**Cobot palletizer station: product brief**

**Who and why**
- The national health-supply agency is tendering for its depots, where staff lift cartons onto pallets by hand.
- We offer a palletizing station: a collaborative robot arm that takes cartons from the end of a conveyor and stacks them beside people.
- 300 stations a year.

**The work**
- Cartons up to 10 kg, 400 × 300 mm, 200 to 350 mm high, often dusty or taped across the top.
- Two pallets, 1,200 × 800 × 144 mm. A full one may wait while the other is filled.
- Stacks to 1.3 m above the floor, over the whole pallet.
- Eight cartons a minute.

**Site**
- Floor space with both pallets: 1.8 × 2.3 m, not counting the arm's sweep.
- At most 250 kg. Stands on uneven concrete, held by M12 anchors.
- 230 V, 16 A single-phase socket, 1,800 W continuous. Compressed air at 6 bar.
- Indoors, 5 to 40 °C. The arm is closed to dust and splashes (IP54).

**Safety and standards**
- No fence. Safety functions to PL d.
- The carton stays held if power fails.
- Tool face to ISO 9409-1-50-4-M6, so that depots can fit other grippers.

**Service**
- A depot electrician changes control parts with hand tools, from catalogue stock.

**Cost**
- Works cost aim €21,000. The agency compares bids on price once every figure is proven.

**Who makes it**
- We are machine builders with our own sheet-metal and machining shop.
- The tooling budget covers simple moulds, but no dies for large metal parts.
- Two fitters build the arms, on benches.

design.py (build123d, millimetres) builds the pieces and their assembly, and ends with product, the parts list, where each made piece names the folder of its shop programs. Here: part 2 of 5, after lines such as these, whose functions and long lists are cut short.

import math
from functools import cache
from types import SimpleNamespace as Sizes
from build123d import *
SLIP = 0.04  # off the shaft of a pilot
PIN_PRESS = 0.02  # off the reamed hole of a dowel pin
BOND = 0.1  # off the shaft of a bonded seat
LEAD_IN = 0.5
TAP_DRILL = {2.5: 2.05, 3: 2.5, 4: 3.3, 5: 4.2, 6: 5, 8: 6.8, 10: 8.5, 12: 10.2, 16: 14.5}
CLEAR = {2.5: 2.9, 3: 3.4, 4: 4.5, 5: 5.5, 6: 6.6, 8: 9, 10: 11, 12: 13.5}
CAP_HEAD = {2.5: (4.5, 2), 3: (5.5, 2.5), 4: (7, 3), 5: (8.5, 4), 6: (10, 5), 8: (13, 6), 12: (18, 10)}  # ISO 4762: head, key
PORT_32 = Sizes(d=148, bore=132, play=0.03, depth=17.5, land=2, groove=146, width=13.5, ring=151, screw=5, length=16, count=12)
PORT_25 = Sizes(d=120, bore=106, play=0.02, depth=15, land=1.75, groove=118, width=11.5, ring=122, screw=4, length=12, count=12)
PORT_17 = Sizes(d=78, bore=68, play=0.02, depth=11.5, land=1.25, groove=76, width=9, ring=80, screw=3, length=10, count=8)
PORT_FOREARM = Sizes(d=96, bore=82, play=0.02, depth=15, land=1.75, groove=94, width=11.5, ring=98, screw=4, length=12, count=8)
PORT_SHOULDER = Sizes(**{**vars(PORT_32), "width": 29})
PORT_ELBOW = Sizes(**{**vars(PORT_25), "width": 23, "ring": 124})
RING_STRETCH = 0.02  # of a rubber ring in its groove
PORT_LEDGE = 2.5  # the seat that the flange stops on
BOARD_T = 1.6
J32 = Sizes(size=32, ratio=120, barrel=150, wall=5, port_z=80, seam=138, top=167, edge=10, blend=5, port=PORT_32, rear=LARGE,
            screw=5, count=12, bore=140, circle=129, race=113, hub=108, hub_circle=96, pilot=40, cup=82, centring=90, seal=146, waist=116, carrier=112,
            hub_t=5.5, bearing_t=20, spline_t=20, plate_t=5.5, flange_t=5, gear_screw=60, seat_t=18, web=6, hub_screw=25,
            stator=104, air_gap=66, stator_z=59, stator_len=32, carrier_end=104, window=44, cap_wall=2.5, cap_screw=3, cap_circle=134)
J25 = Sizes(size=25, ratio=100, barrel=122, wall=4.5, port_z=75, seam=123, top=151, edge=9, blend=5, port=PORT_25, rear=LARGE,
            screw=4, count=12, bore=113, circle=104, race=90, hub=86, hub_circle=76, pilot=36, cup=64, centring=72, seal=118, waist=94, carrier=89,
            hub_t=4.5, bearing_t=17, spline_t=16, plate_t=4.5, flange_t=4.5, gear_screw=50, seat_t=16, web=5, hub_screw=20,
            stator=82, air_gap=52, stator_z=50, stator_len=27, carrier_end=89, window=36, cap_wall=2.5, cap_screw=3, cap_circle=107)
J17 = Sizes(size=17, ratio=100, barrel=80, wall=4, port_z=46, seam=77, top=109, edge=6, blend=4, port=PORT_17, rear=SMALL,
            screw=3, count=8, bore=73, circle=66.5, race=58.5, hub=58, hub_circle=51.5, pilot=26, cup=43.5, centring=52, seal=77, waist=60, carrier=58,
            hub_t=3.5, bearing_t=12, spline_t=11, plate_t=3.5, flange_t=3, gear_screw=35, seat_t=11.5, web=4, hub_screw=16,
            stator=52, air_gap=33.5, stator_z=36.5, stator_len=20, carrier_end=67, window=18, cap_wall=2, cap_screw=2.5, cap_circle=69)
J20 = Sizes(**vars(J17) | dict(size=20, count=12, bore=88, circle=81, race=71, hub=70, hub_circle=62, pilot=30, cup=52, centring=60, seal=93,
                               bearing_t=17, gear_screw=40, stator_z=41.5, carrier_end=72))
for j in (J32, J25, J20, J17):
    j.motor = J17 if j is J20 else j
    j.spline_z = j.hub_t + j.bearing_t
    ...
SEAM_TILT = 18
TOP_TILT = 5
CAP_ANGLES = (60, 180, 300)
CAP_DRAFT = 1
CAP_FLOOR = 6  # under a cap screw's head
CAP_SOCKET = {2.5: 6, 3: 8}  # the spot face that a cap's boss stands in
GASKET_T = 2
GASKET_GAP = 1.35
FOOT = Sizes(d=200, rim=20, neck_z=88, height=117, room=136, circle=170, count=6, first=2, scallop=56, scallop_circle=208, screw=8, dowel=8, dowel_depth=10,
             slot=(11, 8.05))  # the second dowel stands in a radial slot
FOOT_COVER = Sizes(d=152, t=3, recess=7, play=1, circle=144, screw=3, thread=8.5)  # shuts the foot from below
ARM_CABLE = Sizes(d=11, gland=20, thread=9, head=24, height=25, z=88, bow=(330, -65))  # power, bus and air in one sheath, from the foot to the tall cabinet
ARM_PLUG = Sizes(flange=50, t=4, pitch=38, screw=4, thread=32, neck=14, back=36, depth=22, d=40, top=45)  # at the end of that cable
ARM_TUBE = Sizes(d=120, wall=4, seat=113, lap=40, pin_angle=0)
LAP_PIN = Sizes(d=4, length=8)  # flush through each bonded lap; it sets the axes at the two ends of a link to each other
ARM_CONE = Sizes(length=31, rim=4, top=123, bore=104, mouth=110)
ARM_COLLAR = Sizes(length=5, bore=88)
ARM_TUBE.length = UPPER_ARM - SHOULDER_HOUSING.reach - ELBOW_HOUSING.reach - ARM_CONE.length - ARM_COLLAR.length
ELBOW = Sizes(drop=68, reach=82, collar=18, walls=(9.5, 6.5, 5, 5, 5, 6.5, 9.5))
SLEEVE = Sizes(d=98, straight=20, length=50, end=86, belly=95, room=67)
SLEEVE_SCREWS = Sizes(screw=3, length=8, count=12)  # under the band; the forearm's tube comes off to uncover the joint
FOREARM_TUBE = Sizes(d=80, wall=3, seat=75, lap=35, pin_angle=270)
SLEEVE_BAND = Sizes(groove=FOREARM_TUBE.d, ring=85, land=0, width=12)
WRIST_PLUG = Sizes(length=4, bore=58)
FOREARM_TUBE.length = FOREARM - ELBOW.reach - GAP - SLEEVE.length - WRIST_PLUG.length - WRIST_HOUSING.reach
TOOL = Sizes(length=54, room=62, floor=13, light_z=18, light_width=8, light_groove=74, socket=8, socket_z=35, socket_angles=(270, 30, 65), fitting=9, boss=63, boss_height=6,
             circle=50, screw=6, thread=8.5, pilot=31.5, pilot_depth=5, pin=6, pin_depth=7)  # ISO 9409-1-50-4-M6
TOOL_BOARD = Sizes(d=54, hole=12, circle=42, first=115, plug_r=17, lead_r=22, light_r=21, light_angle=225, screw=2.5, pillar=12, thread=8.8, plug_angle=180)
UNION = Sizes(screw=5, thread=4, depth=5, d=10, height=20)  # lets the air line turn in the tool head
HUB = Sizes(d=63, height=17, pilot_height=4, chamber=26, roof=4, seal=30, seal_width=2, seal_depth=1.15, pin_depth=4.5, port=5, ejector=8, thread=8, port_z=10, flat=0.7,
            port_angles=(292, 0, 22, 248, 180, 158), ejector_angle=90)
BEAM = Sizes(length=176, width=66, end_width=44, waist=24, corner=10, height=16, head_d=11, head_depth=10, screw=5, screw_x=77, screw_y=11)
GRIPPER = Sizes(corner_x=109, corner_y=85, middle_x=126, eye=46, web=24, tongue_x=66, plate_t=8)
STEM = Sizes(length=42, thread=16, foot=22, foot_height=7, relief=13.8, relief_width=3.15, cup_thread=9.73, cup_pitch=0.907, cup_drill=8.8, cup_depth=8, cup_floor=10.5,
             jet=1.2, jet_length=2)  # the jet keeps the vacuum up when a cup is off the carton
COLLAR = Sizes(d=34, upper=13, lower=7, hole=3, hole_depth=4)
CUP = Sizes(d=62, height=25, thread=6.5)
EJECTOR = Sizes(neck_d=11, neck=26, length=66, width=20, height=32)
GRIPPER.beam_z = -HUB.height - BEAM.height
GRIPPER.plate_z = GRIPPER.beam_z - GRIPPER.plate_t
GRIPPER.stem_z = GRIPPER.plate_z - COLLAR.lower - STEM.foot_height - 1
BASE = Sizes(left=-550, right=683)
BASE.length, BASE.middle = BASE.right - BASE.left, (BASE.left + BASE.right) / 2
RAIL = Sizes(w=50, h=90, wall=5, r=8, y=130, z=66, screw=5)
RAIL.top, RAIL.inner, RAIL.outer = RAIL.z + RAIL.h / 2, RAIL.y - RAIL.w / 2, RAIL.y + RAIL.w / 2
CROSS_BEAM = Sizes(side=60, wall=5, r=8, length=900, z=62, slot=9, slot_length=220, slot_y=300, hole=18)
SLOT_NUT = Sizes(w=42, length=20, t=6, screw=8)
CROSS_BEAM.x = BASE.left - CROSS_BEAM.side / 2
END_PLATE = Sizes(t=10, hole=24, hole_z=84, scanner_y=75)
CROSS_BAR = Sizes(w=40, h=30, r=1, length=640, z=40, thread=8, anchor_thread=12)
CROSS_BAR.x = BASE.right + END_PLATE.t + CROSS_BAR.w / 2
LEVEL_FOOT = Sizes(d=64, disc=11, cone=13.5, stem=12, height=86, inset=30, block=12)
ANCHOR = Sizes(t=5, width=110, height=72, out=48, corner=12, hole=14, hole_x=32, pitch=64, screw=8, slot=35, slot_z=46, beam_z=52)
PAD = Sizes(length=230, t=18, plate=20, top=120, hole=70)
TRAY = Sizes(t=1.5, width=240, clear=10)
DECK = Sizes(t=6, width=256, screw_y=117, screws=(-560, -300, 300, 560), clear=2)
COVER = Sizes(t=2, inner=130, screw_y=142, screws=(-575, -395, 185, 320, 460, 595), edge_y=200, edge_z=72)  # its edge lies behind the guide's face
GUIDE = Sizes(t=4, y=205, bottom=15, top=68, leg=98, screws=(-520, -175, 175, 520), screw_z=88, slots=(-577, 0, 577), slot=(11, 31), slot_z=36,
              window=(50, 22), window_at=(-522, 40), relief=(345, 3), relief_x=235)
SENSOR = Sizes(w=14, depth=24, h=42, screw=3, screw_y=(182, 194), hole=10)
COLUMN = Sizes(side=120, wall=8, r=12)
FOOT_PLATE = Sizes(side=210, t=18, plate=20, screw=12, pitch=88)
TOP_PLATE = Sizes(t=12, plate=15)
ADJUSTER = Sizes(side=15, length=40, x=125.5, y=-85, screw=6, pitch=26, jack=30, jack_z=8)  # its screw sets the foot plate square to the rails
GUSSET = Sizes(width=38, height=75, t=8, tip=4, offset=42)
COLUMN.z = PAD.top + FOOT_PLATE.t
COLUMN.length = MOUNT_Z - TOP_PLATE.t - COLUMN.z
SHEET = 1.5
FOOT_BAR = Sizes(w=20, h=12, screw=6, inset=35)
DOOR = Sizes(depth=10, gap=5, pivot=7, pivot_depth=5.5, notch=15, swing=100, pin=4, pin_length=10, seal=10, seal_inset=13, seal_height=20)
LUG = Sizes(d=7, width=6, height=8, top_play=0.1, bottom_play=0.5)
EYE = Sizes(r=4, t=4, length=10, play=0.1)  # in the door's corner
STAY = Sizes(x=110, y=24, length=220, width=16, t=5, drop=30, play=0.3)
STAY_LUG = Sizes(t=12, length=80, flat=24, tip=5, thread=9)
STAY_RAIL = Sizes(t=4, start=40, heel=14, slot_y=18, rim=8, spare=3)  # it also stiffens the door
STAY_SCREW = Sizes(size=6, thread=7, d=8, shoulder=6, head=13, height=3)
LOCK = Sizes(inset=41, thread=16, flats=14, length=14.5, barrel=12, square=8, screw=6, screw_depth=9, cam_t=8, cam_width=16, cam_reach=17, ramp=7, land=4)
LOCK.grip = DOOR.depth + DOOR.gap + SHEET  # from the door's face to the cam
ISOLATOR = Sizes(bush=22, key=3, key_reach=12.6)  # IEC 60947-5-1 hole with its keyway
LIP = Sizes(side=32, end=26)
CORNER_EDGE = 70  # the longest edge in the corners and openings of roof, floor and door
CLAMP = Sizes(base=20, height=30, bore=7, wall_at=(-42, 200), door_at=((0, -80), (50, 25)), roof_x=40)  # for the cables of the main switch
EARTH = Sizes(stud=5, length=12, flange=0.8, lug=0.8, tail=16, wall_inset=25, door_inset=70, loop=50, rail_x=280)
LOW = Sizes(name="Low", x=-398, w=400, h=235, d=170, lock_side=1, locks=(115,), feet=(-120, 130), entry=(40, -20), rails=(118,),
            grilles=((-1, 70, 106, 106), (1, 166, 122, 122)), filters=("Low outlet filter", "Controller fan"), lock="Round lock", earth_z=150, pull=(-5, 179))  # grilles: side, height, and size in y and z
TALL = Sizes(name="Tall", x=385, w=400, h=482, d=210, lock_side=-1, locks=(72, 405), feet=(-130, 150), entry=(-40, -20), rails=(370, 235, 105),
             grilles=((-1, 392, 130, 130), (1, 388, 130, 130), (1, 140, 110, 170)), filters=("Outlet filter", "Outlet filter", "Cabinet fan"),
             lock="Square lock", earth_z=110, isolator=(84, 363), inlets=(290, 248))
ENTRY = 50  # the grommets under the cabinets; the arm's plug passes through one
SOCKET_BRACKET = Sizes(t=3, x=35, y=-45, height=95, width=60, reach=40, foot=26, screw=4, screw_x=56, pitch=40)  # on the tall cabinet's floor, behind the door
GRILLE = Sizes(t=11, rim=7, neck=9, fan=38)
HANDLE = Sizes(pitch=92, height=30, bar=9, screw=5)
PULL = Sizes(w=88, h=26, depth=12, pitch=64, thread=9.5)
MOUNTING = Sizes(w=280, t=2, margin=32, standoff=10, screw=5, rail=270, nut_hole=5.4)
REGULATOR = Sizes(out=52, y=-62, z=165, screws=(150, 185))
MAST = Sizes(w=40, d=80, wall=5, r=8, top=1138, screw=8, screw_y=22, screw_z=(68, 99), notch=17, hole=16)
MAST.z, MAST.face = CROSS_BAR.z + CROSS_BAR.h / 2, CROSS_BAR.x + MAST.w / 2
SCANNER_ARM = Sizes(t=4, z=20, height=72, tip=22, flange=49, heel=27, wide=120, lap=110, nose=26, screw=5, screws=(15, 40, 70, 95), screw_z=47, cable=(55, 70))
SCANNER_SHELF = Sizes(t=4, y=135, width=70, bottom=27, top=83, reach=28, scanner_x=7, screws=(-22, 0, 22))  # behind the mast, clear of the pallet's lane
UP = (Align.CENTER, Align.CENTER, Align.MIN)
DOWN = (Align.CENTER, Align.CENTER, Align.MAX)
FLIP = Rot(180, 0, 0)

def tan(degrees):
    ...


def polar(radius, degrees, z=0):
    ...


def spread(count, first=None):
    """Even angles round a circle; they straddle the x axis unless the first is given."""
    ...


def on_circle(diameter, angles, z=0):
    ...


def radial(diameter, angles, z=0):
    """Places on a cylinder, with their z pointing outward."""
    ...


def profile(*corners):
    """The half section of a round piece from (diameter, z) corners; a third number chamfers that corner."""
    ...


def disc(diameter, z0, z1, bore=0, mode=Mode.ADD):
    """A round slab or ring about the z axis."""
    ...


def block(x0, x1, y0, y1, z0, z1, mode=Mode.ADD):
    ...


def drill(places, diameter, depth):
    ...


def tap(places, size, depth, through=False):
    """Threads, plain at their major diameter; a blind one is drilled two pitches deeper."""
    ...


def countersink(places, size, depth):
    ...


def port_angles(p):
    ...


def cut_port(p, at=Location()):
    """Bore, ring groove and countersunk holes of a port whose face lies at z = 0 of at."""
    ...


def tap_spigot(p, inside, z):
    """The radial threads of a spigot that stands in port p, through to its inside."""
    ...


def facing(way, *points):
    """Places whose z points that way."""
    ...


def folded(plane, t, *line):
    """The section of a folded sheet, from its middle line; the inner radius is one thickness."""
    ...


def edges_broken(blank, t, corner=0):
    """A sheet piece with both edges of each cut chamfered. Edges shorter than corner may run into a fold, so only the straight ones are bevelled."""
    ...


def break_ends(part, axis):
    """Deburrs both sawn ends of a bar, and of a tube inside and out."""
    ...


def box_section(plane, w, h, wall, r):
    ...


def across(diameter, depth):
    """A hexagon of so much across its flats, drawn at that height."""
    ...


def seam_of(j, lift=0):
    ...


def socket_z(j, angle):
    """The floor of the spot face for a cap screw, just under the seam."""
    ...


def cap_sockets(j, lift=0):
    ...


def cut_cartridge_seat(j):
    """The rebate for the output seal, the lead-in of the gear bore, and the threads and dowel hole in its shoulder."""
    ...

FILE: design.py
def cap_dome(j, wall=0):
    """A cap's outside, or with a wall its hollow, above the gasket."""
    low = j.seam - j.barrel / 2 * tan(SEAM_TILT) - 5
    radius = j.barrel / 2 - wall + (j.seam - low) * tan(CAP_DRAFT) / 2
    with BuildPart() as dome:
        with Locations(Pos(0, 0, low) * Rot(0, 0, 90)):
            Cone(radius, radius - j.top * tan(CAP_DRAFT), j.top, align=UP)
        split(bisect_by=Plane(Pos(0, 0, j.top - wall) * Rot(0, -TOP_TILT, 0)), keep=Keep.BOTTOM)
        fillet(dome.faces().filter_by(GeomType.PLANE).sort_by(Axis.Z)[-1].edges(), j.edge - wall)
        split(bisect_by=seam_of(j, GASKET_GAP))
    return dome.part


def cap_recesses(j):
    """The wells of the three screws."""
    head, hole = CAP_HEAD[j.cap_screw][0] + 0.4, CLEAR[j.cap_screw]
    with BuildPart() as wells:
        with Locations(*cap_sockets(j)):
            Cylinder(hole / 2, CAP_FLOOR, align=UP)
        with Locations(*cap_sockets(j, CAP_FLOOR)):
            Cone(head / 2, head / 2 + 60 * tan(0.55), 60, align=UP)
    return wells.part


def cap(j):
    stub = CLEAR[j.cap_screw] + 2.5
    boss = CAP_HEAD[j.cap_screw][0] + 3.2
    with BuildPart() as bosses:
        for angle in CAP_ANGLES:
            with BuildSketch(Plane.XY.offset(socket_z(j, angle))):
                SlotCenterPoint(polar(j.barrel / 2, angle), polar(j.cap_circle / 2, angle), boss)
            extrude(amount=60, taper=-0.55)
        add(cap_dome(j, j.cap_wall / 2), mode=Mode.INTERSECT)
    with BuildPart() as part:
        add(cap_dome(j))
        add(cap_dome(j, j.cap_wall), mode=Mode.SUBTRACT)
        add(bosses.part)
        with Locations(*cap_sockets(j)):
            Cone(stub / 2, stub / 2 + 0.06, CAP_FLOOR - 0.5, align=UP)
        add(cap_recesses(j), mode=Mode.SUBTRACT)
    return part.part


def make_cap_32():
    return cap(J32)


def make_cap_25():
    return cap(J25)


def make_cap_17():
    return cap(J17)


def gasket(j):
    """A flat oval of closed-cell foam between seam and cap, which squeezes it by a third."""
    stretch = 1 / math.cos(math.radians(SEAM_TILT))
    outside, inside = j.barrel / 2 - 0.1, (j.cap_circle + CAP_SOCKET[j.cap_screw]) / 2 + 0.1
    with BuildPart() as part:
        with BuildSketch():
            Ellipse(outside * stretch, outside)
            Ellipse(inside * stretch, inside, mode=Mode.SUBTRACT)
        extrude(amount=GASKET_T)
    return part.part


def make_gasket_32():
    return gasket(J32)


def make_gasket_25():
    return gasket(J25)


def make_gasket_17():
    return gasket(J17)


def ring_bore(p):
    return round(p.groove * (1 - RING_STRETCH), 1)


def cover_ring(p):
    """A rubber ring that is stretched into a port's groove, over the screws; drawn with its free bore."""
    with BuildPart() as part:
        disc(p.ring, 0.1 - p.land - p.width, -0.1 - p.land, ring_bore(p))
    return part.part


def make_joint_ring_32():
    return cover_ring(PORT_32)


def make_joint_ring_25():
    return cover_ring(PORT_25)


def make_joint_ring_17():
    return cover_ring(PORT_17)


def make_forearm_ring():
    return cover_ring(PORT_FOREARM)


def make_sleeve_band():
    return cover_ring(SLEEVE_BAND)


def make_shoulder_band():
    return cover_ring(PORT_SHOULDER)


def make_elbow_band():
    return cover_ring(PORT_ELBOW)


# ================================================================ foot and links
def foot_screws(z):
    return on_circle(FOOT.circle, spread(FOOT.count, FOOT.first), z)


def foot_dowels(z):
    return on_circle(FOOT.circle, spread(2, FOOT.first + 90), z)


def foot_scallops(z):
    return on_circle(FOOT.scallop_circle, spread(FOOT.count, FOOT.first), z)


def foot_slot():
    with BuildSketch() as slot:
        with Locations(foot_dowels(0)[1]):
            SlotOverall(*FOOT.slot, rotation=FOOT.first + 90)
    return slot.sketch


def foot_cover_screws(z):
    return [place * FLIP for place in on_circle(FOOT_COVER.circle, spread(3, FOOT.first + 60), z)]


def make_foot():
    p, c = PORT_32, FOOT_COVER
    ledge, waist = p.bore - 2 * PORT_LEDGE, FOOT.height - p.depth - 8
    with BuildPart() as foot:
        revolve(profile((c.d + c.play, 0, 1), (FOOT.d, 0, 1), (FOOT.d, FOOT.rim), (p.d, FOOT.neck_z), (p.d, FOOT.height), (ledge, FOOT.height),
                        (ledge, waist), (FOOT.room, waist - 8), (FOOT.room, c.recess), (c.d + c.play, c.recess)), Axis.Z)
        tap(foot_cover_screws(c.recess), c.screw, c.thread)
        cut_port(p, Pos(0, 0, FOOT.height))
        drill(foot_scallops(FOOT.height), FOOT.scallop, FOOT.height - FOOT.rim)
        drill(foot_screws(FOOT.rim), CLEAR[FOOT.screw], FOOT.rim)
        drill([foot_dowels(0)[0] * FLIP], FOOT.dowel + 0.02, FOOT.dowel_depth)
        extrude(foot_slot(), FOOT.dowel_depth, mode=Mode.SUBTRACT)
    return foot.part


def make_foot_cover():
    """Holds the gland that grips the arm's cable."""
    c = FOOT_COVER
    with BuildPart() as cover:
        disc(c.d, 0, c.t, ARM_CABLE.gland + 0.5)
        drill(foot_cover_screws(0), CLEAR[c.screw], c.t)
    return cover.part


def plug_screws(z):
    return [Pos(sx * ARM_PLUG.pitch / 2, sy * ARM_PLUG.pitch / 2, z) for sx in (1, -1) for sy in (1, -1)]


def arm_socket():
    """In the tall cabinet: power, bus and air in one shell."""
    p = ARM_PLUG
    with BuildPart() as socket:
        with BuildSketch():
            RectangleRounded(p.flange, p.flange, 6)
        extrude(amount=p.t)
        disc(p.thread, p.t, p.t + p.neck)
        disc(p.back, -p.depth, 0)
        drill(plug_screws(p.t), CLEAR[p.screw], p.t)
    return socket.part


def arm_plug():
    """At the end of the arm's cable."""
    p = ARM_PLUG
    with BuildPart() as plug:
        revolve(profile((0, p.t + p.neck), (p.thread, p.t + p.neck), (p.thread, p.t + 2), (p.d, p.t + 2, 1), (p.d, p.top - 18), (p.d - 14, p.top), (0, p.top)), Axis.Z)
    return plug.part


def lap_pins(t, *heights):
    """On the outside of link tube t."""
    return [radial(t.d, [t.pin_angle], z)[0] for z in heights]


def cut_pin_seat(t, shoulder):
    drill(lap_pins(t, shoulder + t.lap / 2), LAP_PIN.d - PIN_PRESS, LAP_PIN.length + 1)


def sleeve_screws(diameter, shoulder=0):
    return radial(diameter, port_angles(SLEEVE_SCREWS), shoulder + SLEEVE_BAND.width / 2)


def make_arm_cone():
    """From the shoulder's port to the tube, which is bonded on and pinned."""
    p, c, lap = PORT_SHOULDER, ARM_CONE, ARM_TUBE.seat - BOND
    end, mouth = c.length + ARM_TUBE.lap - 1, c.mouth
    with BuildPart() as cone:
        revolve(profile((mouth, -p.depth, LEAD_IN), (p.bore - p.play, -p.depth, LEAD_IN), (p.bore - p.play, 0.2), (p.d, 0.2), (p.d, c.rim), (c.top, c.length),
                        (lap, c.length), (lap, end, 1), (c.bore, end, LEAD_IN), (c.bore, c.length - 10), (mouth, c.length - 16)), Axis.Z)
        tap_spigot(p, mouth, -p.depth / 2)
        cut_pin_seat(ARM_TUBE, c.length)
    return cone.part


def tube_pins(t):
    """At the far end of each tube, and at the near end of the upper arm's."""
    return lap_pins(t, t.length - t.lap / 2, *([t.lap / 2] if t is ARM_TUBE else []))


def link_tube(t):
    """A tube with a bored seat at each end."""
    inside = t.d - 2 * t.wall
    with BuildPart() as tube:
        revolve(profile((t.seat, 0, LEAD_IN), (t.d, 0), (t.d, t.length), (t.seat, t.length, LEAD_IN), (t.seat, t.length - t.lap),
                        (inside, t.length - t.lap), (inside, t.lap), (t.seat, t.lap)), Axis.Z)
        drill(tube_pins(t), LAP_PIN.d + BOND, t.wall)
    return tube.part


def make_upper_arm_tube():
    return link_tube(ARM_TUBE)


def make_forearm_tube():
    with BuildPart() as tube:
        add(link_tube(FOREARM_TUBE))
        countersink(sleeve_screws(FOREARM_TUBE.d), SLEEVE_SCREWS.screw, FOREARM_TUBE.wall)
    return tube.part


def tube_plug(p, plug, tube):
    """Bonded and pinned into a link tube, and screwed into a housing's port."""
    lap, end = tube.seat - BOND, plug.length + tube.lap - 1
    with BuildPart() as part:
        revolve(profile((plug.bore, -p.depth, LEAD_IN), (p.bore - p.play, -p.depth, LEAD_IN), (p.bore - p.play, 0.2), (tube.d, 0.2), (tube.d, plug.length), (lap, plug.length),
                        (lap, end, 1), (tube.seat - 7, end, LEAD_IN), (tube.seat - 7, plug.length + 2), (plug.bore, plug.length + 2)), Axis.Z)
        tap_spigot(p, plug.bore, -p.depth / 2)
        cut_pin_seat(tube, plug.length)
    return part.part


def make_arm_collar():
    return tube_plug(PORT_ELBOW, ARM_COLLAR, ARM_TUBE)


def make_wrist_plug():
    return tube_plug(PORT_17, WRIST_PLUG, FOREARM_TUBE)


ELBOW_PORT = Pos(ELBOW.reach, 0, -ELBOW.drop) * Rot(0, 90, 0)


def elbow_body(hollow=False, past=0):
    """A quarter bend that narrows from the elbow's port to the forearm's; hollow gives the room inside it."""
    pivot = Vector(ELBOW.reach - ELBOW.collar, 0, -ELBOW.collar)
    rows = []
    for k, wall in enumerate(ELBOW.walls):
        turn = math.pi / 2 * k / (len(ELBOW.walls) - 1)
        inner, outer = (pivot + Vector((side * PORT_25.d / 2 - pivot.X) * math.cos(turn), 0, (side * PORT_FOREARM.d / 2 - ELBOW.drop - pivot.Z) * math.sin(turn)) for side in (1, -1))
        chord = (inner - outer).normalized()
        rows.append((Plane((inner + outer) / 2, x_dir=chord, z_dir=chord.cross(Vector(0, 1, 0))), (inner - outer).length / 2 - wall * hollow))
    with BuildPart() as body:
        for plane, radius in rows:
            with BuildSketch(plane):
                Circle(radius)
        loft()
        with Locations((0, 0, past)):
            Cylinder(rows[0][1], ELBOW.collar + past, align=DOWN)
        with Locations(ELBOW_PORT * Pos(0, 0, past) * Rot(0, 0, 180)):
            Cylinder(rows[-1][1], ELBOW.collar + past, align=DOWN)
    return body.part


def make_elbow_bend():
    with BuildPart() as bend:
        add(elbow_body())
        add(elbow_body(hollow=True, past=1), mode=Mode.SUBTRACT)
        cut_port(PORT_25)
        cut_port(PORT_FOREARM, ELBOW_PORT)
    return bend.part


def make_forearm_sleeve():
    """The housing of the forearm's joint; the tube is screwed on behind."""
    j, s, lap = J20, SLEEVE, (FOREARM_TUBE.seat - SLIP) / 2
    end, waist_end = s.length + FOREARM_TUBE.lap - 1, j.seat_z + j.seat_t
    with BuildPart() as sleeve:
        with BuildSketch(Plane.XZ):
            with BuildLine():
                Polyline((s.end / 2, s.length), (lap, s.length), (lap, end - 1), (lap - 1, end), (s.room / 2, end), (s.room / 2, waist_end), (j.waist / 2, waist_end),
                         (j.waist / 2, j.seat_z), (j.bore / 2, j.seat_z), (j.bore / 2, 0), (s.d / 2 - 1, 0), (s.d / 2, 1), (s.d / 2, s.straight))
                ThreePointArc((s.d / 2, s.straight), (s.belly / 2, (s.straight + s.length) / 2), (s.end / 2, s.length))
            make_face()
        revolve(axis=Axis.Z)
        cut_cartridge_seat(j)
        tap(sleeve_screws(FOREARM_TUBE.seat, s.length), SLEEVE_SCREWS.screw, (FOREARM_TUBE.seat - s.room) / 2 + 0.5, through=True)
    return sleeve.part


def tool_screws(z):
    return on_circle(TOOL.circle, spread(4), z)


def tool_pin(z):
    return on_circle(TOOL.circle, [0], z)


def tool_sockets():
    """Threads in the side for the free-drive button, the signal socket and the air outlet."""
    return radial(PORT_17.d, TOOL.socket_angles, -TOOL.socket_z)


def tool_pillars(z):
    return on_circle(TOOL_BOARD.circle, spread(2, TOOL_BOARD.first), z)


def union_seat():
    return [Pos(0, 0, TOOL.floor - TOOL.length)]


def light_lead():
    return radial(PORT_17.d, [TOOL_BOARD.light_angle], -TOOL.light_z - TOOL.light_width / 2)


def make_tool_head():
    """Its face is ISO 9409-1-50-4-M6."""
    t, p = TOOL, PORT_17
    with BuildPart() as head:
        revolve(profile((0, t.floor - t.length), (t.room, t.floor - t.length), (t.room, 0), (p.d, 0), (p.d, -t.light_z), (t.light_groove, -t.light_z),
                        (t.light_groove, -t.light_z - t.light_width), (p.d, -t.light_z - t.light_width), (p.d, t.boss_height - t.length, 2), (t.boss, t.boss_height - t.length),
                        (t.boss, -t.length, LEAD_IN), (t.pilot, -t.length, LEAD_IN), (t.pilot, t.pilot_depth - t.length), (0, t.pilot_depth - t.length)), Axis.Z)
        cut_port(p)
        tap([place * FLIP for place in tool_screws(-t.length)], t.screw, t.thread)
        drill([place * FLIP for place in tool_pin(-t.length)], t.pin + 0.02, t.pin_depth)
        tap(tool_sockets(), t.socket, (p.d - t.room) / 2 + 1, through=True)
        tap(tool_pillars(t.floor - t.length), TOOL_BOARD.screw, TOOL_BOARD.thread)
        tap(union_seat(), UNION.screw, UNION.depth)
        drill(light_lead(), 3, (p.d - t.room) / 2 + 1)
    return head.part


def make_tool_board():
    b = TOOL_BOARD
    with BuildPart() as board:
        disc(b.d, 0, BOARD_T, b.hole)
        drill(tool_pillars(BOARD_T), b.screw + 0.2, BOARD_T)
    return board.part


def screw_in(thread, length, head, height, bore=0, collar=0):
    """A bought fitting, socket or button with its thread below z = 0."""
    with BuildPart() as part:
        revolve(profile((bore, -length), (thread, -length), (thread, 0), (head, 0), (head, height - collar, 0.5), (bore, height - collar)), Axis.Z)
        if collar:
            disc(0.8 * head, height - collar, height, bore)
    return part.part


# ================================================================ gripper: z = 0 is the tool face
def cup_places(z):
    g = GRIPPER
    return [Pos(side * x, y, z) for side in (1, -1) for x, y in ((g.corner_x, -g.corner_y), (g.middle_x, 0), (g.corner_x, g.corner_y))]


def hub_ports():
    return radial(HUB.d - 2 * HUB.flat, HUB.port_angles, -HUB.port_z)


def ejector_port():
    return radial(HUB.d - 2 * HUB.flat, [HUB.ejector_angle], -HUB.port_z)


def turned_hub():
    h, pilot = HUB, TOOL.pilot - SLIP
    with BuildPart() as hub:
        revolve(profile((0, h.pilot_height), (pilot, h.pilot_height, LEAD_IN), (pilot, 0), (h.d, 0, LEAD_IN), (h.d, -h.height, LEAD_IN),
                        (h.chamber, -h.height, 0.3), (h.chamber, -h.roof), (0, -h.roof)), Axis.Z)
    return hub.part


def make_gripper_hub():
    """A vacuum chamber with a port for each cup; the fittings seal on flats, and the beam closes it on an O-ring."""
    h = HUB
    with BuildPart() as hub:
        add(turned_hub())
        disc(h.seal + 2 * h.seal_width, -h.height, h.seal_depth - h.height, h.seal, Mode.SUBTRACT)
        with Locations(*hub_ports(), *ejector_port()):
            Box(2 * h.height, h.d / 2, 2 * h.flat, align=UP, mode=Mode.SUBTRACT)
        drill(tool_screws(0), CLEAR[TOOL.screw], h.height)
        drill(tool_pin(0), TOOL.pin - PIN_PRESS, h.pin_depth)
        for ports, size in ((hub_ports(), h.port), (ejector_port(), h.ejector)):
            drill(ports, size, h.thread)
            drill(ports, TAP_DRILL[size], (h.d - h.chamber) / 2 + 1.5)
    return hub.part


def plate_screws(z, sides=(1, -1)):
    return [Pos(side * BEAM.screw_x, y, z) for side in sides for y in (-BEAM.screw_y, BEAM.screw_y)]


def make_gripper_beam():
    b = BEAM
    with BuildPart() as beam:
        with BuildSketch():
            Polygon(*[(sx * x, sy * y) for sx, sy, pairs in ((1, -1, 1), (1, 1, -1), (-1, 1, 1), (-1, -1, -1))
                      for x, y in ((b.waist, b.width / 2), (b.length / 2, b.end_width / 2))[::pairs]], align=None)
            fillet(vertices(), b.corner)
        extrude(amount=b.height)
        drill(tool_screws(b.height), CLEAR[TOOL.screw], b.height)
        drill([place * FLIP for place in tool_screws(0)], b.head_d, b.head_depth)
        tap(plate_screws(b.height), b.screw, b.height, through=True)
    return beam.part


def make_cup_plate():
    g, web = GRIPPER, GRIPPER.web
    eyes = [tuple(place.position)[:2] for place in cup_places(0)[:3]]
    with BuildPart() as plate:
        with BuildSketch():
            with Locations(*eyes):
                Circle(g.eye / 2)
            for eye in eyes[::2]:
                SlotCenterPoint(((eye[0] + g.middle_x - 12) / 2, eye[1] / 2), eye, web)
            with Locations(((g.tongue_x + g.middle_x) / 2, 0)):
                RectangleRounded(g.middle_x - g.tongue_x, BEAM.end_width - 4, 6)
        extrude(amount=g.plate_t)
        drill(cup_places(g.plate_t)[:3], STEM.thread + 0.5, g.plate_t)
        drill(plate_screws(g.plate_t, [1]), CLEAR[BEAM.screw], g.plate_t)
    return plate.part


def make_cup_stem():
    """M16 x 1.5 outside for the collars, G1/8 below for the cup, M5 on top for the fitting."""
    s = STEM
    with BuildPart() as stem:
        revolve(profile((0, 0), (s.foot, 0, LEAD_IN), (s.foot, s.foot_height, LEAD_IN), (s.relief, s.foot_height), (s.relief, s.foot_height + s.relief_width),
                        (s.thread, s.foot_height + s.relief_width), (s.thread, s.length, 1), (0, s.length)), Axis.Z)
        disc(s.cup_thread, 0, s.cup_depth, mode=Mode.SUBTRACT)
        disc(s.cup_drill, 0, s.cup_floor, mode=Mode.SUBTRACT)
        disc(s.jet, 0, s.length, mode=Mode.SUBTRACT)
        disc(TAP_DRILL[HUB.port], s.cup_floor + s.jet_length, s.length, mode=Mode.SUBTRACT)
        drill([Pos(0, 0, s.length)], HUB.port, HUB.thread)
    return stem.part


def spanner_holes(height):
    return radial(COLLAR.d, spread(2, 0), height / 2)


def collar(height):
    """Two of them are drawn against each other with hook spanners, and set a cup's height."""
    with BuildPart() as part:
        revolve(profile((STEM.thread, 0), (COLLAR.d, 0, 1), (COLLAR.d, height, 1), (STEM.thread, height)), Axis.Z)
        drill(spanner_holes(height), COLLAR.hole, COLLAR.hole_depth)
    return part.part


def make_upper_collar():
    return collar(COLLAR.upper)


def make_lower_collar():
    return collar(COLLAR.lower)


def suction_cup():
    """One and a half bellows on a G1/8 nipple."""
    r, h, nipple = CUP.d, -CUP.height, STEM.cup_thread
    with BuildPart() as cup:
        revolve(profile((6, CUP.thread), (nipple, CUP.thread), (nipple, 0), (0.45 * r, 0), (0.55 * r, 0.15 * h), (0.93 * r, 0.5 * h, 1), (0.62 * r, 0.72 * h), (r, 0.96 * h), (r, h),
                        (0.9 * r, h), (0.52 * r, 0.72 * h), (0.78 * r, 0.5 * h), (0.45 * r, 0.2 * h), (6, 0.2 * h)), Axis.Z)
    return cup.part


def ejector():
    """Valve, nozzle, vacuum switch and silencer in one block, on a threaded vacuum port; y is up."""
    e = EJECTOR
    with BuildPart() as part:
        disc(HUB.ejector, -6, 0)
        disc(e.neck_d, 0, e.neck)
        block(-e.length + 12, 12, -8, e.height - 8, e.neck, e.neck + e.width)
        with Locations(Pos(12, 4, e.neck + e.width / 2) * Rot(0, 90, 0)):
            Cylinder(7, 22, align=UP)
        disc(5, -6, e.neck + 8, mode=Mode.SUBTRACT)
    return part.part


# ================================================================ base
def cover_screws(y, z):
    return [Pos(x, y, z) for x in COVER.screws]


def rail_threads():
    """For the side cover and the deck on top, and for the pallet guide in the outer side."""
    top = cover_screws(RAIL.y - COVER.screw_y, RAIL.h / 2) + [Pos(x, RAIL.y - DECK.screw_y, RAIL.h / 2) for x in DECK.screws]
    return top + facing((0, -1, 0), *((x, -RAIL.w / 2, GUIDE.screw_z - RAIL.z) for x in GUIDE.screws))


def rail_cable_holes():
    return facing((0, -1, 0), *((x, -RAIL.w / 2, GUIDE.slot_z - RAIL.z) for x in GUIDE.slots[::2]))


def make_base_rail():
    with BuildPart() as rail:
        extrude(box_section(Plane.YZ, RAIL.w, RAIL.h, RAIL.wall, RAIL.r), BASE.length / 2, both=True)
        break_ends(rail, Axis.X)
        tap(rail_threads(), RAIL.screw, RAIL.wall + 1, through=True)
        drill(rail_cable_holes(), SENSOR.hole, RAIL.w)
    return rail.part

def beam_threads():
    """For the arm of a scanner at each end of the outer side."""
    b = CROSS_BEAM
    return facing((-1, 0, 0), *((-b.side / 2, end * (b.length / 2 - y), SCANNER_ARM.screw_z - b.z) for end in (1, -1) for y in SCANNER_ARM.screws))


def bar_threads():
    """For the shelf of the third scanner."""
    return facing((1, 0, 0), *((CROSS_BAR.w / 2, SCANNER_SHELF.y + y, 0) for y in SCANNER_SHELF.screws))


def anchor_screws(x, z):
    return facing((math.copysign(1, x), 0, 0), *((x, side * ANCHOR.pitch / 2, z) for side in (1, -1)))


def beam_anchor_threads():
    return anchor_screws(-CROSS_BEAM.side / 2, ANCHOR.beam_z - CROSS_BEAM.z)


def bar_anchor_threads():
    return anchor_screws(CROSS_BAR.w / 2, 0)


def feet_of(length, z):
    return [Pos(0, end * (length / 2 - LEVEL_FOOT.inset), z) for end in (1, -1)]


def beam_slots():
    return [(0, end * CROSS_BEAM.slot_y) for end in (1, -1)]


def beam_foot_holes():
    return [place * FLIP for place in feet_of(CROSS_BEAM.length, -CROSS_BEAM.side / 2)]


def beam_cable_holes():
    b, (y, z) = CROSS_BEAM, SCANNER_ARM.cable
    return facing((-1, 0, 0), *((-b.side / 2, end * (b.length / 2 - y), z - b.z) for end in (1, -1)))


def make_cross_beam():
    """The pallets' end stop; its slots take spacers for smaller pallets."""
    b = CROSS_BEAM
    with BuildPart() as beam:
        extrude(box_section(Plane.XZ, b.side, b.side, b.wall, b.r), b.length / 2, both=True)
        break_ends(beam, Axis.Y)
        with BuildSketch(Plane.XY.offset(b.side / 2)):
            with Locations(*beam_slots()):
                SlotOverall(b.slot_length, b.slot, rotation=90)
        extrude(amount=-b.wall - 1, mode=Mode.SUBTRACT)
        tap(beam_threads(), SCANNER_ARM.screw, b.wall + 1, through=True)
        tap(beam_anchor_threads(), ANCHOR.screw, b.wall + 1, through=True)
        drill(beam_foot_holes(), LEVEL_FOOT.stem + 2, b.wall + 1)
        drill(facing((1, 0, 0), (b.side / 2, 0, 0)), b.hole, b.wall + 1)
        drill(beam_cable_holes(), SENSOR.hole, b.wall + 1)
    return beam.part


def slot_nut():
    """Too wide to turn in the cross beam."""
    n = SLOT_NUT
    with BuildPart() as part:
        Box(n.w, n.length, n.t, align=DOWN)
        disc(n.screw, -n.t, 0, mode=Mode.SUBTRACT)
    return part.part


def make_foot_block():
    with BuildPart() as part:
        with BuildSketch():
            RectangleRounded(CROSS_BEAM.side - 2 * CROSS_BEAM.r, 2 * LEVEL_FOOT.inset - 10, 4)
        extrude(amount=LEVEL_FOOT.block)
        tap([Pos(0, 0, LEVEL_FOOT.block)], LEVEL_FOOT.stem, LEVEL_FOOT.block, through=True)
    return part.part


def make_cross_bar():
    b = CROSS_BAR
    with BuildPart() as bar:
        with BuildSketch(Plane.XZ):
            RectangleRounded(b.w, b.h, b.r)
        extrude(amount=b.length / 2, both=True)
        break_ends(bar, Axis.Y)
        tap(feet_of(b.length, b.h / 2), LEVEL_FOOT.stem, b.h, through=True)
        tap(bar_threads(), SCANNER_ARM.screw, b.thread)
        tap(bar_anchor_threads(), ANCHOR.screw, b.anchor_thread)
    return bar.part


def mast_screws(x):
    return [(x, y, z) for y in (-MAST.screw_y, MAST.screw_y) for z in MAST.screw_z]


def end_plate_screws():
    return [Pos(y, z - RAIL.z, END_PLATE.t) for _, y, z in mast_screws(0)]


def end_plate():
    """Closes the rails and carries the mast; its x runs across the base."""
    e = END_PLATE
    with BuildPart() as plate:
        with BuildSketch():
            RectangleRounded(2 * RAIL.outer, RAIL.h, 4)
        extrude(amount=e.t)
        drill(end_plate_screws(), CLEAR[MAST.screw], e.t)
        drill([Pos(0, e.hole_z - RAIL.z, e.t)], e.hole, e.t)
        drill([Pos(e.scanner_y, e.hole_z - RAIL.z, e.t)], SENSOR.hole, e.t)
    return plate.part


def make_end_plate():
    return edges_broken(end_plate(), END_PLATE.t)


def make_anchor_tab():
    """Takes two M12 floor anchors. Its slots let it stand on the floor once the feet are set."""
    a, half = ANCHOR, ANCHOR.t / 2
    with BuildPart() as tab:
        extrude(folded(Plane.XZ, a.t, (half, a.height), (half, half), (a.out, half)), a.width / 2, both=True)
        fillet(tab.edges().filter_by(Axis.Z).group_by(Axis.X)[-1], a.corner)
        drill([Pos(a.hole_x, side * a.pitch / 2, a.t) for side in (1, -1)], a.hole, a.t)
        with BuildSketch(Plane.YZ):
            with Locations(*((side * a.pitch / 2, a.slot_z) for side in (1, -1))):
                SlotOverall(a.slot, CLEAR[a.screw], rotation=90)
        extrude(amount=a.t, mode=Mode.SUBTRACT)
    return tab.part


def cable_tray():
    """Closes the cable space between the rails from below."""
    with BuildPart() as tray:
        Box(BASE.length - 2 * TRAY.clear, TRAY.width, TRAY.t, align=UP)
        fillet(tray.edges().filter_by(Axis.Z), 3)
    return tray.part


def make_cable_tray():
    return edges_broken(cable_tray(), TRAY.t)


def pedestal_screws(z):
    steps = (-FOOT_PLATE.pitch, 0, FOOT_PLATE.pitch)
    return [Pos(x, y, z) for x in steps for y in steps if x or y]


def make_pedestal_pad():
    with BuildPart() as pad:
        Box(PAD.length, 2 * RAIL.inner, PAD.t, align=UP)
        drill([Pos(0, 0, PAD.t)], PAD.hole, PAD.t)
        tap(pedestal_screws(PAD.t), FOOT_PLATE.screw, PAD.t, through=True)
    return pad.part


def cabinet_feet(c, z, x=0):
    return [Pos(x + dx, y, z) for dx in c.feet for y in (FOOT_BAR.inset - c.d / 2, c.d / 2 - FOOT_BAR.inset)]


def entries(c, z, x=0):
    """The holes for cables under a cabinet; the tall one has a second, under the arm's socket."""
    spots = [c.entry, (SOCKET_BRACKET.x, SOCKET_BRACKET.y)] if c is TALL else [c.entry]
    return [Pos(x + dx, y, z) for dx, y in spots]


def deck_screws(side, z):
    return [Pos(BASE.middle + x, y, z) for x in DECK.screws if x * side > 0 for y in (-DECK.screw_y, DECK.screw_y)]


def adjuster(side, z):
    """On the deck beside the pedestal, with x away from it."""
    return Pos(side * ADJUSTER.x, ADJUSTER.y, z) * Rot(0, 0, 90 - 90 * side)


def adjuster_screws(z):
    return on_circle(ADJUSTER.pitch, spread(2), z)


def adjuster_threads(side):
    return [adjuster(side, DECK.t) * screw for screw in adjuster_screws(0)]


def jack_screw(x):
    return facing((1, 0, 0), (x, 0, ADJUSTER.jack_z))


def make_adjusting_block():
    a = ADJUSTER
    with BuildPart() as part:
        Box(a.side, a.length, a.side, align=UP)
        drill(adjuster_screws(a.side), CLEAR[a.screw], a.side)
        tap(jack_screw(a.side / 2), a.screw, a.side, through=True)
    return part.part


def deck(c, side):
    """The cover over the cable space on one side of the pedestal, measured from the arm's axis."""
    with BuildPart() as plate:
        block(side * (PAD.length / 2 + DECK.clear), (BASE.right if side > 0 else BASE.left) - side * DECK.clear, -DECK.width / 2, DECK.width / 2, 0, DECK.t)
        fillet(plate.edges().filter_by(Axis.Z), 3)
        drill(deck_screws(side, DECK.t), CLEAR[RAIL.screw], DECK.t)
        tap(cabinet_feet(c, DECK.t, c.x), FOOT_BAR.screw, DECK.t, through=True)
        tap(adjuster_threads(side), ADJUSTER.screw, DECK.t, through=True)
        drill(entries(c, DECK.t, c.x), ENTRY + 6, DECK.t)
    return plate.part


def make_left_deck():
    return edges_broken(deck(LOW, -1), DECK.t)


def make_right_deck():
    return edges_broken(deck(TALL, 1), DECK.t)


def side_cover():
    """Drawn for the front side, with its flange on z = 0."""
    c = COVER
    with BuildPart() as cover:
        extrude(folded(Plane.YZ, c.t, (-c.inner, c.t / 2), (-RAIL.outer - 2, c.t / 2), (-c.edge_y, c.edge_z - RAIL.top)), BASE.length / 2 - DECK.clear, both=True)
        drill(cover_screws(-c.screw_y, c.t), CLEAR[RAIL.screw], c.t)
    return cover.part


def make_side_cover():
    return edges_broken(side_cover(), COVER.t)


def sensor_screws(z):
    return [Pos(x, -y, z) for x in GUIDE.slots[::2] for y in SENSOR.screw_y]


def sensor_places():
    return [Pos(x, -sum(SENSOR.screw_y) / 2, GUIDE.top - GUIDE.t) for x in GUIDE.slots[::2]]


def guide_screws(y):
    return facing((0, -1, 0), *((x, y, GUIDE.screw_z) for x in GUIDE.screws))


def pallet_guide():
    """Drawn for the front side; the pallet sensors look through its outer slots."""
    g, half = GUIDE, GUIDE.t / 2
    with BuildPart() as guide:
        extrude(folded(Plane.YZ, g.t, (-RAIL.outer - half, g.leg), (-RAIL.outer - half, g.top - half), (half - g.y, g.top - half), (half - g.y, g.bottom)),
                BASE.length / 2 - DECK.clear, both=True)
        with BuildSketch(Plane.XZ.offset(g.y)):
            with Locations(*((x, g.slot_z) for x in g.slots)):
                RectangleRounded(*g.slot, 3)
            with Locations(g.window_at):
                RectangleRounded(*g.window, 3)
            with Locations((-g.relief_x, g.bottom), (g.relief_x, g.bottom)):
                RectangleRounded(g.relief[0], 2 * g.relief[1], 2)
        extrude(amount=-g.t, mode=Mode.SUBTRACT)
        drill(guide_screws(-RAIL.outer - g.t), CLEAR[RAIL.screw], g.t)
        drill(sensor_screws(g.top), CLEAR[SENSOR.screw], g.t)
    return guide.part


def make_pallet_guide():
    return edges_broken(pallet_guide(), GUIDE.t)


def sensor_threads():
    return on_circle(SENSOR.screw_y[1] - SENSOR.screw_y[0], spread(2))


def pallet_sensor():
    """Hangs from z = 0, between its two screws."""
    s = SENSOR
    with BuildPart() as sensor:
        Box(s.w, s.depth - 4, s.h, align=DOWN)
        block(-4, 4, -s.depth / 2 - 3, 0, -16, 2 - s.h)
        drill(sensor_threads(), s.screw, 8)
    return sensor.part


def levelling_foot():
    f = LEVEL_FOOT
    with BuildPart() as foot:
        revolve(profile((0, 0), (f.d, 0, 1.5), (f.d, f.disc, 2), (f.d / 2, f.cone), (f.stem, f.cone), (f.stem, f.height, 1), (0, f.height)), Axis.Z)
    return foot.part


# ================================================================ pedestal
def make_column():
    with BuildPart() as column:
        extrude(box_section(Plane.XY, COLUMN.side, COLUMN.side, COLUMN.wall, COLUMN.r), COLUMN.length)
    return column.part


def make_foot_plate():
    f = FOOT_PLATE
    with BuildPart() as plate:
        with BuildSketch():
            RectangleRounded(f.side, f.side, 6)
            Circle(PAD.hole / 2, mode=Mode.SUBTRACT)
        extrude(amount=f.t)
        drill(pedestal_screws(f.t), CLEAR[f.screw], f.t)
    return plate.part


def make_top_plate():
    with BuildPart() as plate:
        disc(FOOT.d, 0, TOP_PLATE.t, PAD.hole)
        tap(foot_screws(TOP_PLATE.t), FOOT.screw, TOP_PLATE.t, through=True)
        drill(foot_dowels(TOP_PLATE.t), FOOT.dowel - PIN_PRESS, TOP_PLATE.t)
    return plate.part


def make_gusset():
    g = GUSSET
    with BuildPart() as gusset:
        with BuildSketch():
            Polygon((8, 0), (g.width, 0), (g.width, g.tip), (g.tip, g.height), (0, g.height), (0, 8), align=None)
        extrude(amount=g.t)
    return gusset.part


# ================================================================ cabinets
def lip_y(c):
    """The outer face of the frame that the door shuts against."""
    return DOOR.depth + DOOR.gap - c.d / 2


def locks(c):
    """On the door's face, with x toward the lip that the cam goes behind."""
    return [Plane((c.lock_side * (c.w / 2 - LOCK.inset), -c.d / 2, z), x_dir=(c.lock_side, 0, 0), z_dir=(0, -1, 0)).location for z in c.locks]


def isolator_place():
    return Plane((TALL.isolator[0], -TALL.d / 2, TALL.isolator[1]), x_dir=(1, 0, 0), z_dir=(0, -1, 0)).location


def pivot(c, z):
    return Pos(-c.lock_side * (c.w / 2 - DOOR.pivot), DOOR.pivot_depth - c.d / 2, z)


def earth_studs(c):
    """Inside the wall and inside the door, by the hinge, with x down along the wire."""
    side = -c.lock_side
    return (Plane((side * (c.w / 2 - SHEET), lip_y(c) + EARTH.wall_inset, c.earth_z), x_dir=(0, 0, -1), z_dir=(-side, 0, 0)).location,
            Plane((side * (c.w / 2 - EARTH.door_inset), SHEET - c.d / 2, c.earth_z), x_dir=(0, 0, -1), z_dir=(0, 1, 0)).location)


def grille_place(c, grille):
    """On the outside of a side wall, with y up."""
    side, z, width, _ = grille
    return Plane((side * c.w / 2, c.d / 2 - width / 2 - 12, z), x_dir=(0, side, 0), z_dir=(side, 0, 0)).location


def mounting_screws(c, y):
    x, margin = MOUNTING.w / 2 - 12, MOUNTING.margin + 12
    return facing((0, -1, 0), *((sx * x, y, z) for sx in (-1, 1) for z in (margin, c.h - margin)))


def inlets(x):
    return facing((1, 0, 0), *((x, REGULATOR.y, z) for z in TALL.inlets))


def regulator_screws(x, way, y=REGULATOR.y, origin_z=0):
    return facing((way, 0, 0), *((x, y, z - origin_z) for z in REGULATOR.screws))


def socket_bracket_screws(z):
    b = SOCKET_BRACKET
    return [Pos(b.screw_x, side * b.pitch / 2, z) for side in (1, -1)]


def bracket_nuts(z):
    return [Pos(SOCKET_BRACKET.x, SOCKET_BRACKET.y, 0) * place for place in socket_bracket_screws(z)]


def make_socket_bracket():
    """The arm's socket hangs under its shelf, where a hand goes round the plug; the socket's axis is x = y = 0."""
    b, half = SOCKET_BRACKET, SOCKET_BRACKET.t / 2
    with BuildPart() as bracket:
        extrude(folded(Plane.XZ, b.t, (-b.width / 2, b.height + half), (b.reach, b.height + half), (b.reach, half), (b.reach + b.foot, half)), b.width / 2, both=True)
        drill([Pos(0, 0, b.height + b.t)], ARM_PLUG.back + 1, b.t)
        tap(plug_screws(b.height + b.t), ARM_PLUG.screw, b.t, through=True)
        drill(socket_bracket_screws(b.t), CLEAR[b.screw], b.t)
    return bracket.part


def cabinet_walls(c):
    """Back and sides, folded from one sheet, with a lip at each side of the opening."""
    x, back, front, opening_x = (c.w - SHEET) / 2, (c.d - SHEET) / 2, lip_y(c) + SHEET / 2, c.w / 2 - LIP.side
    with BuildPart() as walls:
        extrude(folded(Plane.XY.offset(SHEET), SHEET, (-opening_x, front), (-x, front), (-x, back), (x, back), (x, front), (opening_x, front)), c.h - 2 * SHEET)
        for grille in c.grilles:
            with BuildSketch(grille_place(c, grille)) as opening:
                RectangleRounded(grille[2] - 2 * GRILLE.rim, grille[3] - 2 * GRILLE.rim, 2)
            extrude(opening.sketch, -SHEET, mode=Mode.SUBTRACT)
        drill(mounting_screws(c, c.d / 2 - SHEET), 7.1, SHEET)  # for clinch standoffs
        if c is TALL:
            drill(inlets(c.w / 2), 20.5, SHEET)
            drill(regulator_screws(c.w / 2, 1), CLEAR[5], SHEET)
            drill(facing((1, 0, 0), (c.w / 2, REGULATOR.y, REGULATOR.z + 2.5)), 12, SHEET)  # for the air line
    return walls.part


def cabinet_lid(c, roof):
    """Roof or floor, with a lip between those of the walls; its outside lies on z = 0."""
    way, front = -1 if roof else 1, lip_y(c)
    with BuildPart() as lid:
        extrude(folded(Plane.YZ, SHEET, (c.d / 2, way * SHEET / 2), (front + SHEET / 2, way * SHEET / 2), (front + SHEET / 2, way * LIP.end)),
                c.w / 2 - LIP.side - 0.5, both=True)
        block(-c.w / 2, c.w / 2, front + 2 * SHEET, c.d / 2, 0, way * SHEET)
        if roof:
            drill(on_circle(HANDLE.pitch, spread(2, 0)), CLEAR[HANDLE.screw], SHEET)
        else:
            drill(cabinet_feet(c, SHEET), CLEAR[FOOT_BAR.screw], SHEET)
            drill(entries(c, SHEET), ENTRY, SHEET)
            if c is TALL:
                drill(bracket_nuts(SHEET), MOUNTING.nut_hole, SHEET)
    return lid.part


def foot_bar_ends(c):
    return lip_y(c) + 2 * SHEET, c.d / 2


def foot_bar_holes(c):
    return [Pos(0, place.position.Y, 0) for place in cabinet_feet(c, 0)[:2]]


def foot_bar(c):
    """Welded under the floor from lip to back, so that the sheet isn't bent round its screws."""
    with BuildPart() as bar:
        block(-FOOT_BAR.w / 2, FOOT_BAR.w / 2, *foot_bar_ends(c), -FOOT_BAR.h, 0)
        drill(foot_bar_holes(c), CLEAR[FOOT_BAR.screw], FOOT_BAR.h)
    return bar.part


def pull_screws(y, way):
    return facing((0, way, 0), *((LOW.pull[0] + x, y, LOW.pull[1]) for x in (-PULL.pitch / 2, PULL.pitch / 2)))


def cabinet_door(c):
    """A shallow pan that turns on a pin through its top and its bottom flange; the side flange is cut back where the lugs pass."""
    face, half, fold = -c.d / 2, SHEET / 2, 2 * SHEET
    edge = face + DOOR.depth
    with BuildPart() as door:
        extrude(folded(Plane.XY.offset(fold), SHEET, (half - c.w / 2, edge), (half - c.w / 2, face + half), (c.w / 2 - half, face + half), (c.w / 2 - half, edge)),
                c.h - 2 * fold, dir=(0, 0, 1))
        extrude(folded(Plane.YZ, SHEET, (edge, half), (face + half, half), (face + half, c.h - half), (edge, c.h - half)), c.w / 2 - fold, both=True)
        for side in (1, -1):
            block(side * c.w / 2, side * (c.w / 2 - SHEET), face + fold, edge, 0.5, c.h - 0.5)
        for z0, z1 in ((0, DOOR.notch), (c.h - DOOR.notch, c.h)):
            block(-c.lock_side * c.w / 2, -c.lock_side * (c.w / 2 - fold), face, edge, z0, z1, Mode.SUBTRACT)
        drill([pivot(c, c.h), pivot(c, SHEET)], DOOR.pin + 0.3, SHEET)
        with BuildSketch(*locks(c)) as holes:  # the flats take the key's torque
            Circle(LOCK.thread / 2 + 0.15)
            Rectangle(2 * LOCK.thread, LOCK.flats + 0.1, mode=Mode.INTERSECT)
        extrude(holes.sketch, -SHEET, mode=Mode.SUBTRACT)
        if c is TALL:
            with BuildSketch(isolator_place()) as hole:
                Circle(ISOLATOR.bush / 2 + 0.15)
                Rectangle(ISOLATOR.key + 0.2, ISOLATOR.key_reach + 0.3, align=(Align.CENTER, Align.MIN))
            extrude(hole.sketch, -SHEET, mode=Mode.SUBTRACT)
        else:
            drill(pull_screws(face, -1), CLEAR[4], SHEET)
    return door.part


def rail_screws(c, y):
    return facing((0, -1, 0), *((x, y, z) for z in c.rails for x in (8 - MOUNTING.rail / 2, MOUNTING.rail / 2 - 8)))


def mounting_plate(c):
    """Its back lies on y = 0."""
    m = MOUNTING
    with BuildPart() as plate:
        block(-m.w / 2, m.w / 2, -m.t, 0, m.margin, c.h - m.margin)
        fillet(plate.edges().filter_by(Axis.Y), 4)
        drill(mounting_screws(c, -m.t), CLEAR[m.screw], m.t)
        drill(rail_screws(c, -m.t), m.nut_hole, m.t)
    return plate.part


def make_low_walls():
    return edges_broken(cabinet_walls(LOW), SHEET)


def make_tall_walls():
    return edges_broken(cabinet_walls(TALL), SHEET)


def make_low_roof():
    return edges_broken(cabinet_lid(LOW, True), SHEET, CORNER_EDGE)


def make_tall_roof():
    return edges_broken(cabinet_lid(TALL, True), SHEET, CORNER_EDGE)


def make_low_floor():
    return edges_broken(cabinet_lid(LOW, False), SHEET, CORNER_EDGE)


def make_tall_floor():
    return edges_broken(cabinet_lid(TALL, False), SHEET, CORNER_EDGE)


def make_low_foot_bar():
    return foot_bar(LOW)


def make_tall_foot_bar():
    return foot_bar(TALL)


def make_low_door():
    return edges_broken(cabinet_door(LOW), SHEET, CORNER_EDGE)


def make_tall_door():
    return edges_broken(cabinet_door(TALL), SHEET, CORNER_EDGE)


def make_low_mounting_plate():
    return mounting_plate(LOW)


def make_tall_mounting_plate():
    return mounting_plate(TALL)


def hinge_lug():
    """The cabinet's half of a weld-on hinge, with x along the shut door."""
    half, back = LUG.height / 2, DOOR.depth + DOOR.gap - DOOR.pivot_depth
    with BuildPart() as lug:
        revolve(profile((0, -half), (LUG.d, -half, 0.8), (LUG.d, half, 0.8), (0, half)), Axis.Z)
        block(-LUG.width / 2, LUG.width / 2, 0, back, 0.8 - half, half - 0.8)
        disc(DOOR.pin - PIN_PRESS, -half, half, mode=Mode.SUBTRACT)
    return lug.part


def door_eye():
    """The door's half: it bears on the pin over its whole thickness."""
    e = EYE
    with BuildPart() as eye:
        with BuildSketch():
            Circle(e.r)
            Rectangle(e.length, 2 * e.r, align=(Align.MIN, Align.CENTER))
            Circle((DOOR.pin + e.play) / 2, mode=Mode.SUBTRACT)
        extrude(amount=e.t / 2, both=True)
        with BuildSketch(Plane.YZ) as corners:  # clear of the fold's inner radius
            with Locations((-e.r, -e.t / 2), (-e.r, e.t / 2)):
                RegularPolygon(SHEET, 4)
        extrude(corners.sketch, e.length, both=True, mode=Mode.SUBTRACT)
    return eye.part


def stay_slide(swing):
    """How far along the door the stay's sliding screw stands, with the door so many degrees open."""
    seen = Vector(STAY.x, STAY.y).rotate(Axis.Z, swing)
    return seen.X + math.sqrt(STAY.length ** 2 - (seen.Y - STAY_RAIL.slot_y) ** 2)


def make_stay_lug():
    """Welded into the corner between roof and lip; its long tail spreads the stay's pull over the roof. The screw's seat is the origin."""
    g, front, top = STAY_LUG, DOOR.depth + DOOR.gap + SHEET - DOOR.pivot_depth - STAY.y, STAY.drop - SHEET
    with BuildPart() as lug:
        with BuildSketch(Plane.YZ):
            Polygon((front, 0), (front + g.flat, 0), (front + g.length, top - g.tip), (front + g.length, top), (front + 2 * SHEET, top), (front, top - 2 * SHEET), align=None)
        extrude(amount=g.t / 2, both=True)
        tap([FLIP], STAY_SCREW.size, g.thread)
    return lug.part


def make_stay_rail():
    """Welded on edge inside the door; the end of its slot toward the hinge is the door's stop."""
    r, face, width = STAY_RAIL, SHEET - DOOR.pivot_depth, STAY_SCREW.d + STAY.play
    near, far, edge = stay_slide(DOOR.swing) + STAY.play / 2, stay_slide(0) + r.spare, r.slot_y + width / 2 + r.rim
    start, end = near - width / 2 - r.rim, far + width / 2 + r.rim
    with BuildPart() as rail:
        with BuildSketch():
            Polygon((r.start, face), (end, face), (end, edge), (start, edge), (start - r.heel, face + r.heel), (r.start, face + r.heel), align=None)
            fillet([v for v in vertices() if v.Y > 0], 4)
            with Locations(((near + far) / 2, r.slot_y)):
                SlotCenterToCenter(far - near, width, mode=Mode.SUBTRACT)
        extrude(amount=r.t / 2, both=True)
    return rail.part


def stay_thread():
    return [Pos(STAY.length, 0, STAY.t)]


def make_stay_arm():
    """Turns on a shoulder screw in the lug, and carries another in the rail's slot."""
    with BuildPart() as arm:
        with BuildSketch():
            SlotCenterPoint((STAY.length / 2, 0), (0, 0), STAY.width)
        extrude(amount=STAY.t)
        drill([Pos(0, 0, STAY.t)], STAY_SCREW.d + STAY.play, STAY.t)
        tap(stay_thread(), STAY_SCREW.size, STAY.t, through=True)
    return arm.part


def shoulder_screw():
    """Its shoulder seats on z = 0."""
    s = STAY_SCREW
    top = s.shoulder + s.height
    with BuildPart() as screw:
        revolve(profile((0, -s.thread), (s.size, -s.thread), (s.size, 0), (s.d, 0), (s.d, s.shoulder), (s.head, s.shoulder), (s.head, top, LEAD_IN), (0, top)), Axis.Z)
        extrude(across(4, top), -s.height, mode=Mode.SUBTRACT)
    return screw.part


def door_seal(c):
    """A foam bead, drawn at its free height."""
    inset = DOOR.seal_inset
    with BuildPart() as seal:
        with BuildSketch(Plane.XZ):
            RectangleRounded(c.w - 2 * inset, c.h - 2 * inset, 10)
            RectangleRounded(c.w - 2 * (inset + DOOR.seal), c.h - 2 * (inset + DOOR.seal), 3, mode=Mode.SUBTRACT)
        extrude(amount=-DOOR.seal_height)
    return seal.part


def door_lock(square):
    """The housing of a quarter-turn lock."""
    with BuildPart() as lock:
        with BuildSketch():
            RectangleRounded(30, 30, 4) if square else Circle(11)
        extrude(amount=7)
        with BuildSketch():
            Circle(LOCK.thread / 2)
            Rectangle(2 * LOCK.thread, LOCK.flats, mode=Mode.INTERSECT)
        extrude(amount=-LOCK.length)
        disc(LOCK.barrel + 0.1, -LOCK.length, 7, mode=Mode.SUBTRACT)
    return lock.part


def cam_thread():
    return [Pos(0, 0, 0.2 - LOCK.grip - LOCK.cam_t) * FLIP]


def lock_barrel():
    """A square for the key in front, and one for the cam behind."""
    with BuildPart() as barrel:
        disc(LOCK.barrel, -LOCK.grip, 1)
        block(-3, 3, -3, 3, 1, 6.5)
        with Locations(*cam_thread()):
            Box(LOCK.square, LOCK.square, LOCK.cam_t, align=DOWN)
        drill(cam_thread(), LOCK.screw, LOCK.screw_depth)
    return barrel.part


def lock_cam():
    """Its ramp draws the door onto the seal."""
    side, face = LOCK.cam_width / 2, -LOCK.grip
    with BuildPart() as cam:
        with BuildSketch(Plane.XY.offset(face)):
            SlotCenterPoint(((LOCK.cam_reach - side) / 2, 0), (0, 0), LOCK.cam_width)
        extrude(amount=-LOCK.cam_t)
        with BuildSketch(Plane.YZ):
            Polygon((-side, face), (-side, face - LOCK.ramp), (side - LOCK.land, face), align=None)
        extrude(amount=LOCK.cam_reach, mode=Mode.SUBTRACT)
        disc(LOCK.cam_width - 1, face - LOCK.cam_t, face)
        Box(LOCK.square + 0.1, LOCK.square + 0.1, 2 * LOCK.grip, align=DOWN, mode=Mode.SUBTRACT)
    return cam.part


def clinch_nut():
    with BuildPart() as part:
        revolve(profile((4, -0.9), (MOUNTING.nut_hole, -0.9), (MOUNTING.nut_hole, 0), (7.9, 0), (7.9, 2), (4, 2)), Axis.Z)
    return part.part


def earth_stud():
    with BuildPart() as part:
        disc(EARTH.stud + 1.5, 0, EARTH.flange)
        disc(EARTH.stud, 0, EARTH.length)
    return part.part


def earth_lug():
    """A ring with a crimp barrel."""
    with BuildPart() as lug:
        disc(2 * EARTH.stud, 0, EARTH.lug)
        block(0, EARTH.tail, -2, 2, 0, EARTH.lug)
        block(EARTH.tail - 7, EARTH.tail, -3.2, 3.2, 0, 4)
        disc(EARTH.stud + 0.3, 0, EARTH.lug, mode=Mode.SUBTRACT)
    return lug.part


def cable_clamp():
    """A tie on a post; the cable runs along x."""
    c = CLAMP
    with BuildPart() as clamp:
        Box(c.base, c.base, 2, align=UP)
        Box(6, 6, c.height, align=UP)
        with Locations(Pos(0, 0, c.height) * Rot(0, 90, 0)):
            Cylinder(c.bore / 2 + 1.5, 6)
            Cylinder(c.bore / 2, 6, mode=Mode.SUBTRACT)
    return clamp.part


def cable_gland():
    with BuildPart() as gland:
        extrude(across(19, 0), 3.5)
        revolve(profile((0, -8), (MAST.hole, -8), (MAST.hole, 0), (15.2, 0), (15.2, 5.5), (21.2, 5.5), (21.2, 25, 3), (0, 25)), Axis.Z)
        disc(10, -8, 25, mode=Mode.SUBTRACT)
    return gland.part


def handle_threads():
    return [place * FLIP for place in on_circle(HANDLE.pitch, spread(2, 0))]


def bow_handle():
    h, bar = HANDLE, HANDLE.bar
    with BuildPart() as handle:
        with BuildSketch(Plane.XZ) as side:
            Trapezoid(h.pitch + bar + 4, h.height, 78, align=(Align.CENTER, Align.MIN))
            Trapezoid(h.pitch - bar - 2, h.height - bar + 2, 84, align=(Align.CENTER, Align.MIN), mode=Mode.SUBTRACT)
            fillet(side.vertices().group_by(Axis.Y)[-1], 11)
            fillet([v for v in side.vertices() if abs(v.Y - h.height + bar - 2) < 0.01 and abs(v.X) < h.pitch / 2 - bar / 2], 5)
        extrude(amount=7, both=True)
        drill(handle_threads(), h.screw, 10)
    return handle.part


def pull_threads():
    return [place * FLIP for place in on_circle(PULL.pitch, spread(2, 0))]


def door_pull():
    with BuildPart() as pull:
        with BuildSketch():
            RectangleRounded(PULL.w, PULL.h, 4)
        extrude(amount=PULL.depth)
        block(-PULL.pitch / 2 + 7, PULL.pitch / 2 - 7, -PULL.h / 2, PULL.h / 2 - 3, 0, PULL.depth - 2.5, Mode.SUBTRACT)
        drill(pull_threads(), 4, PULL.thread)
    return pull.part
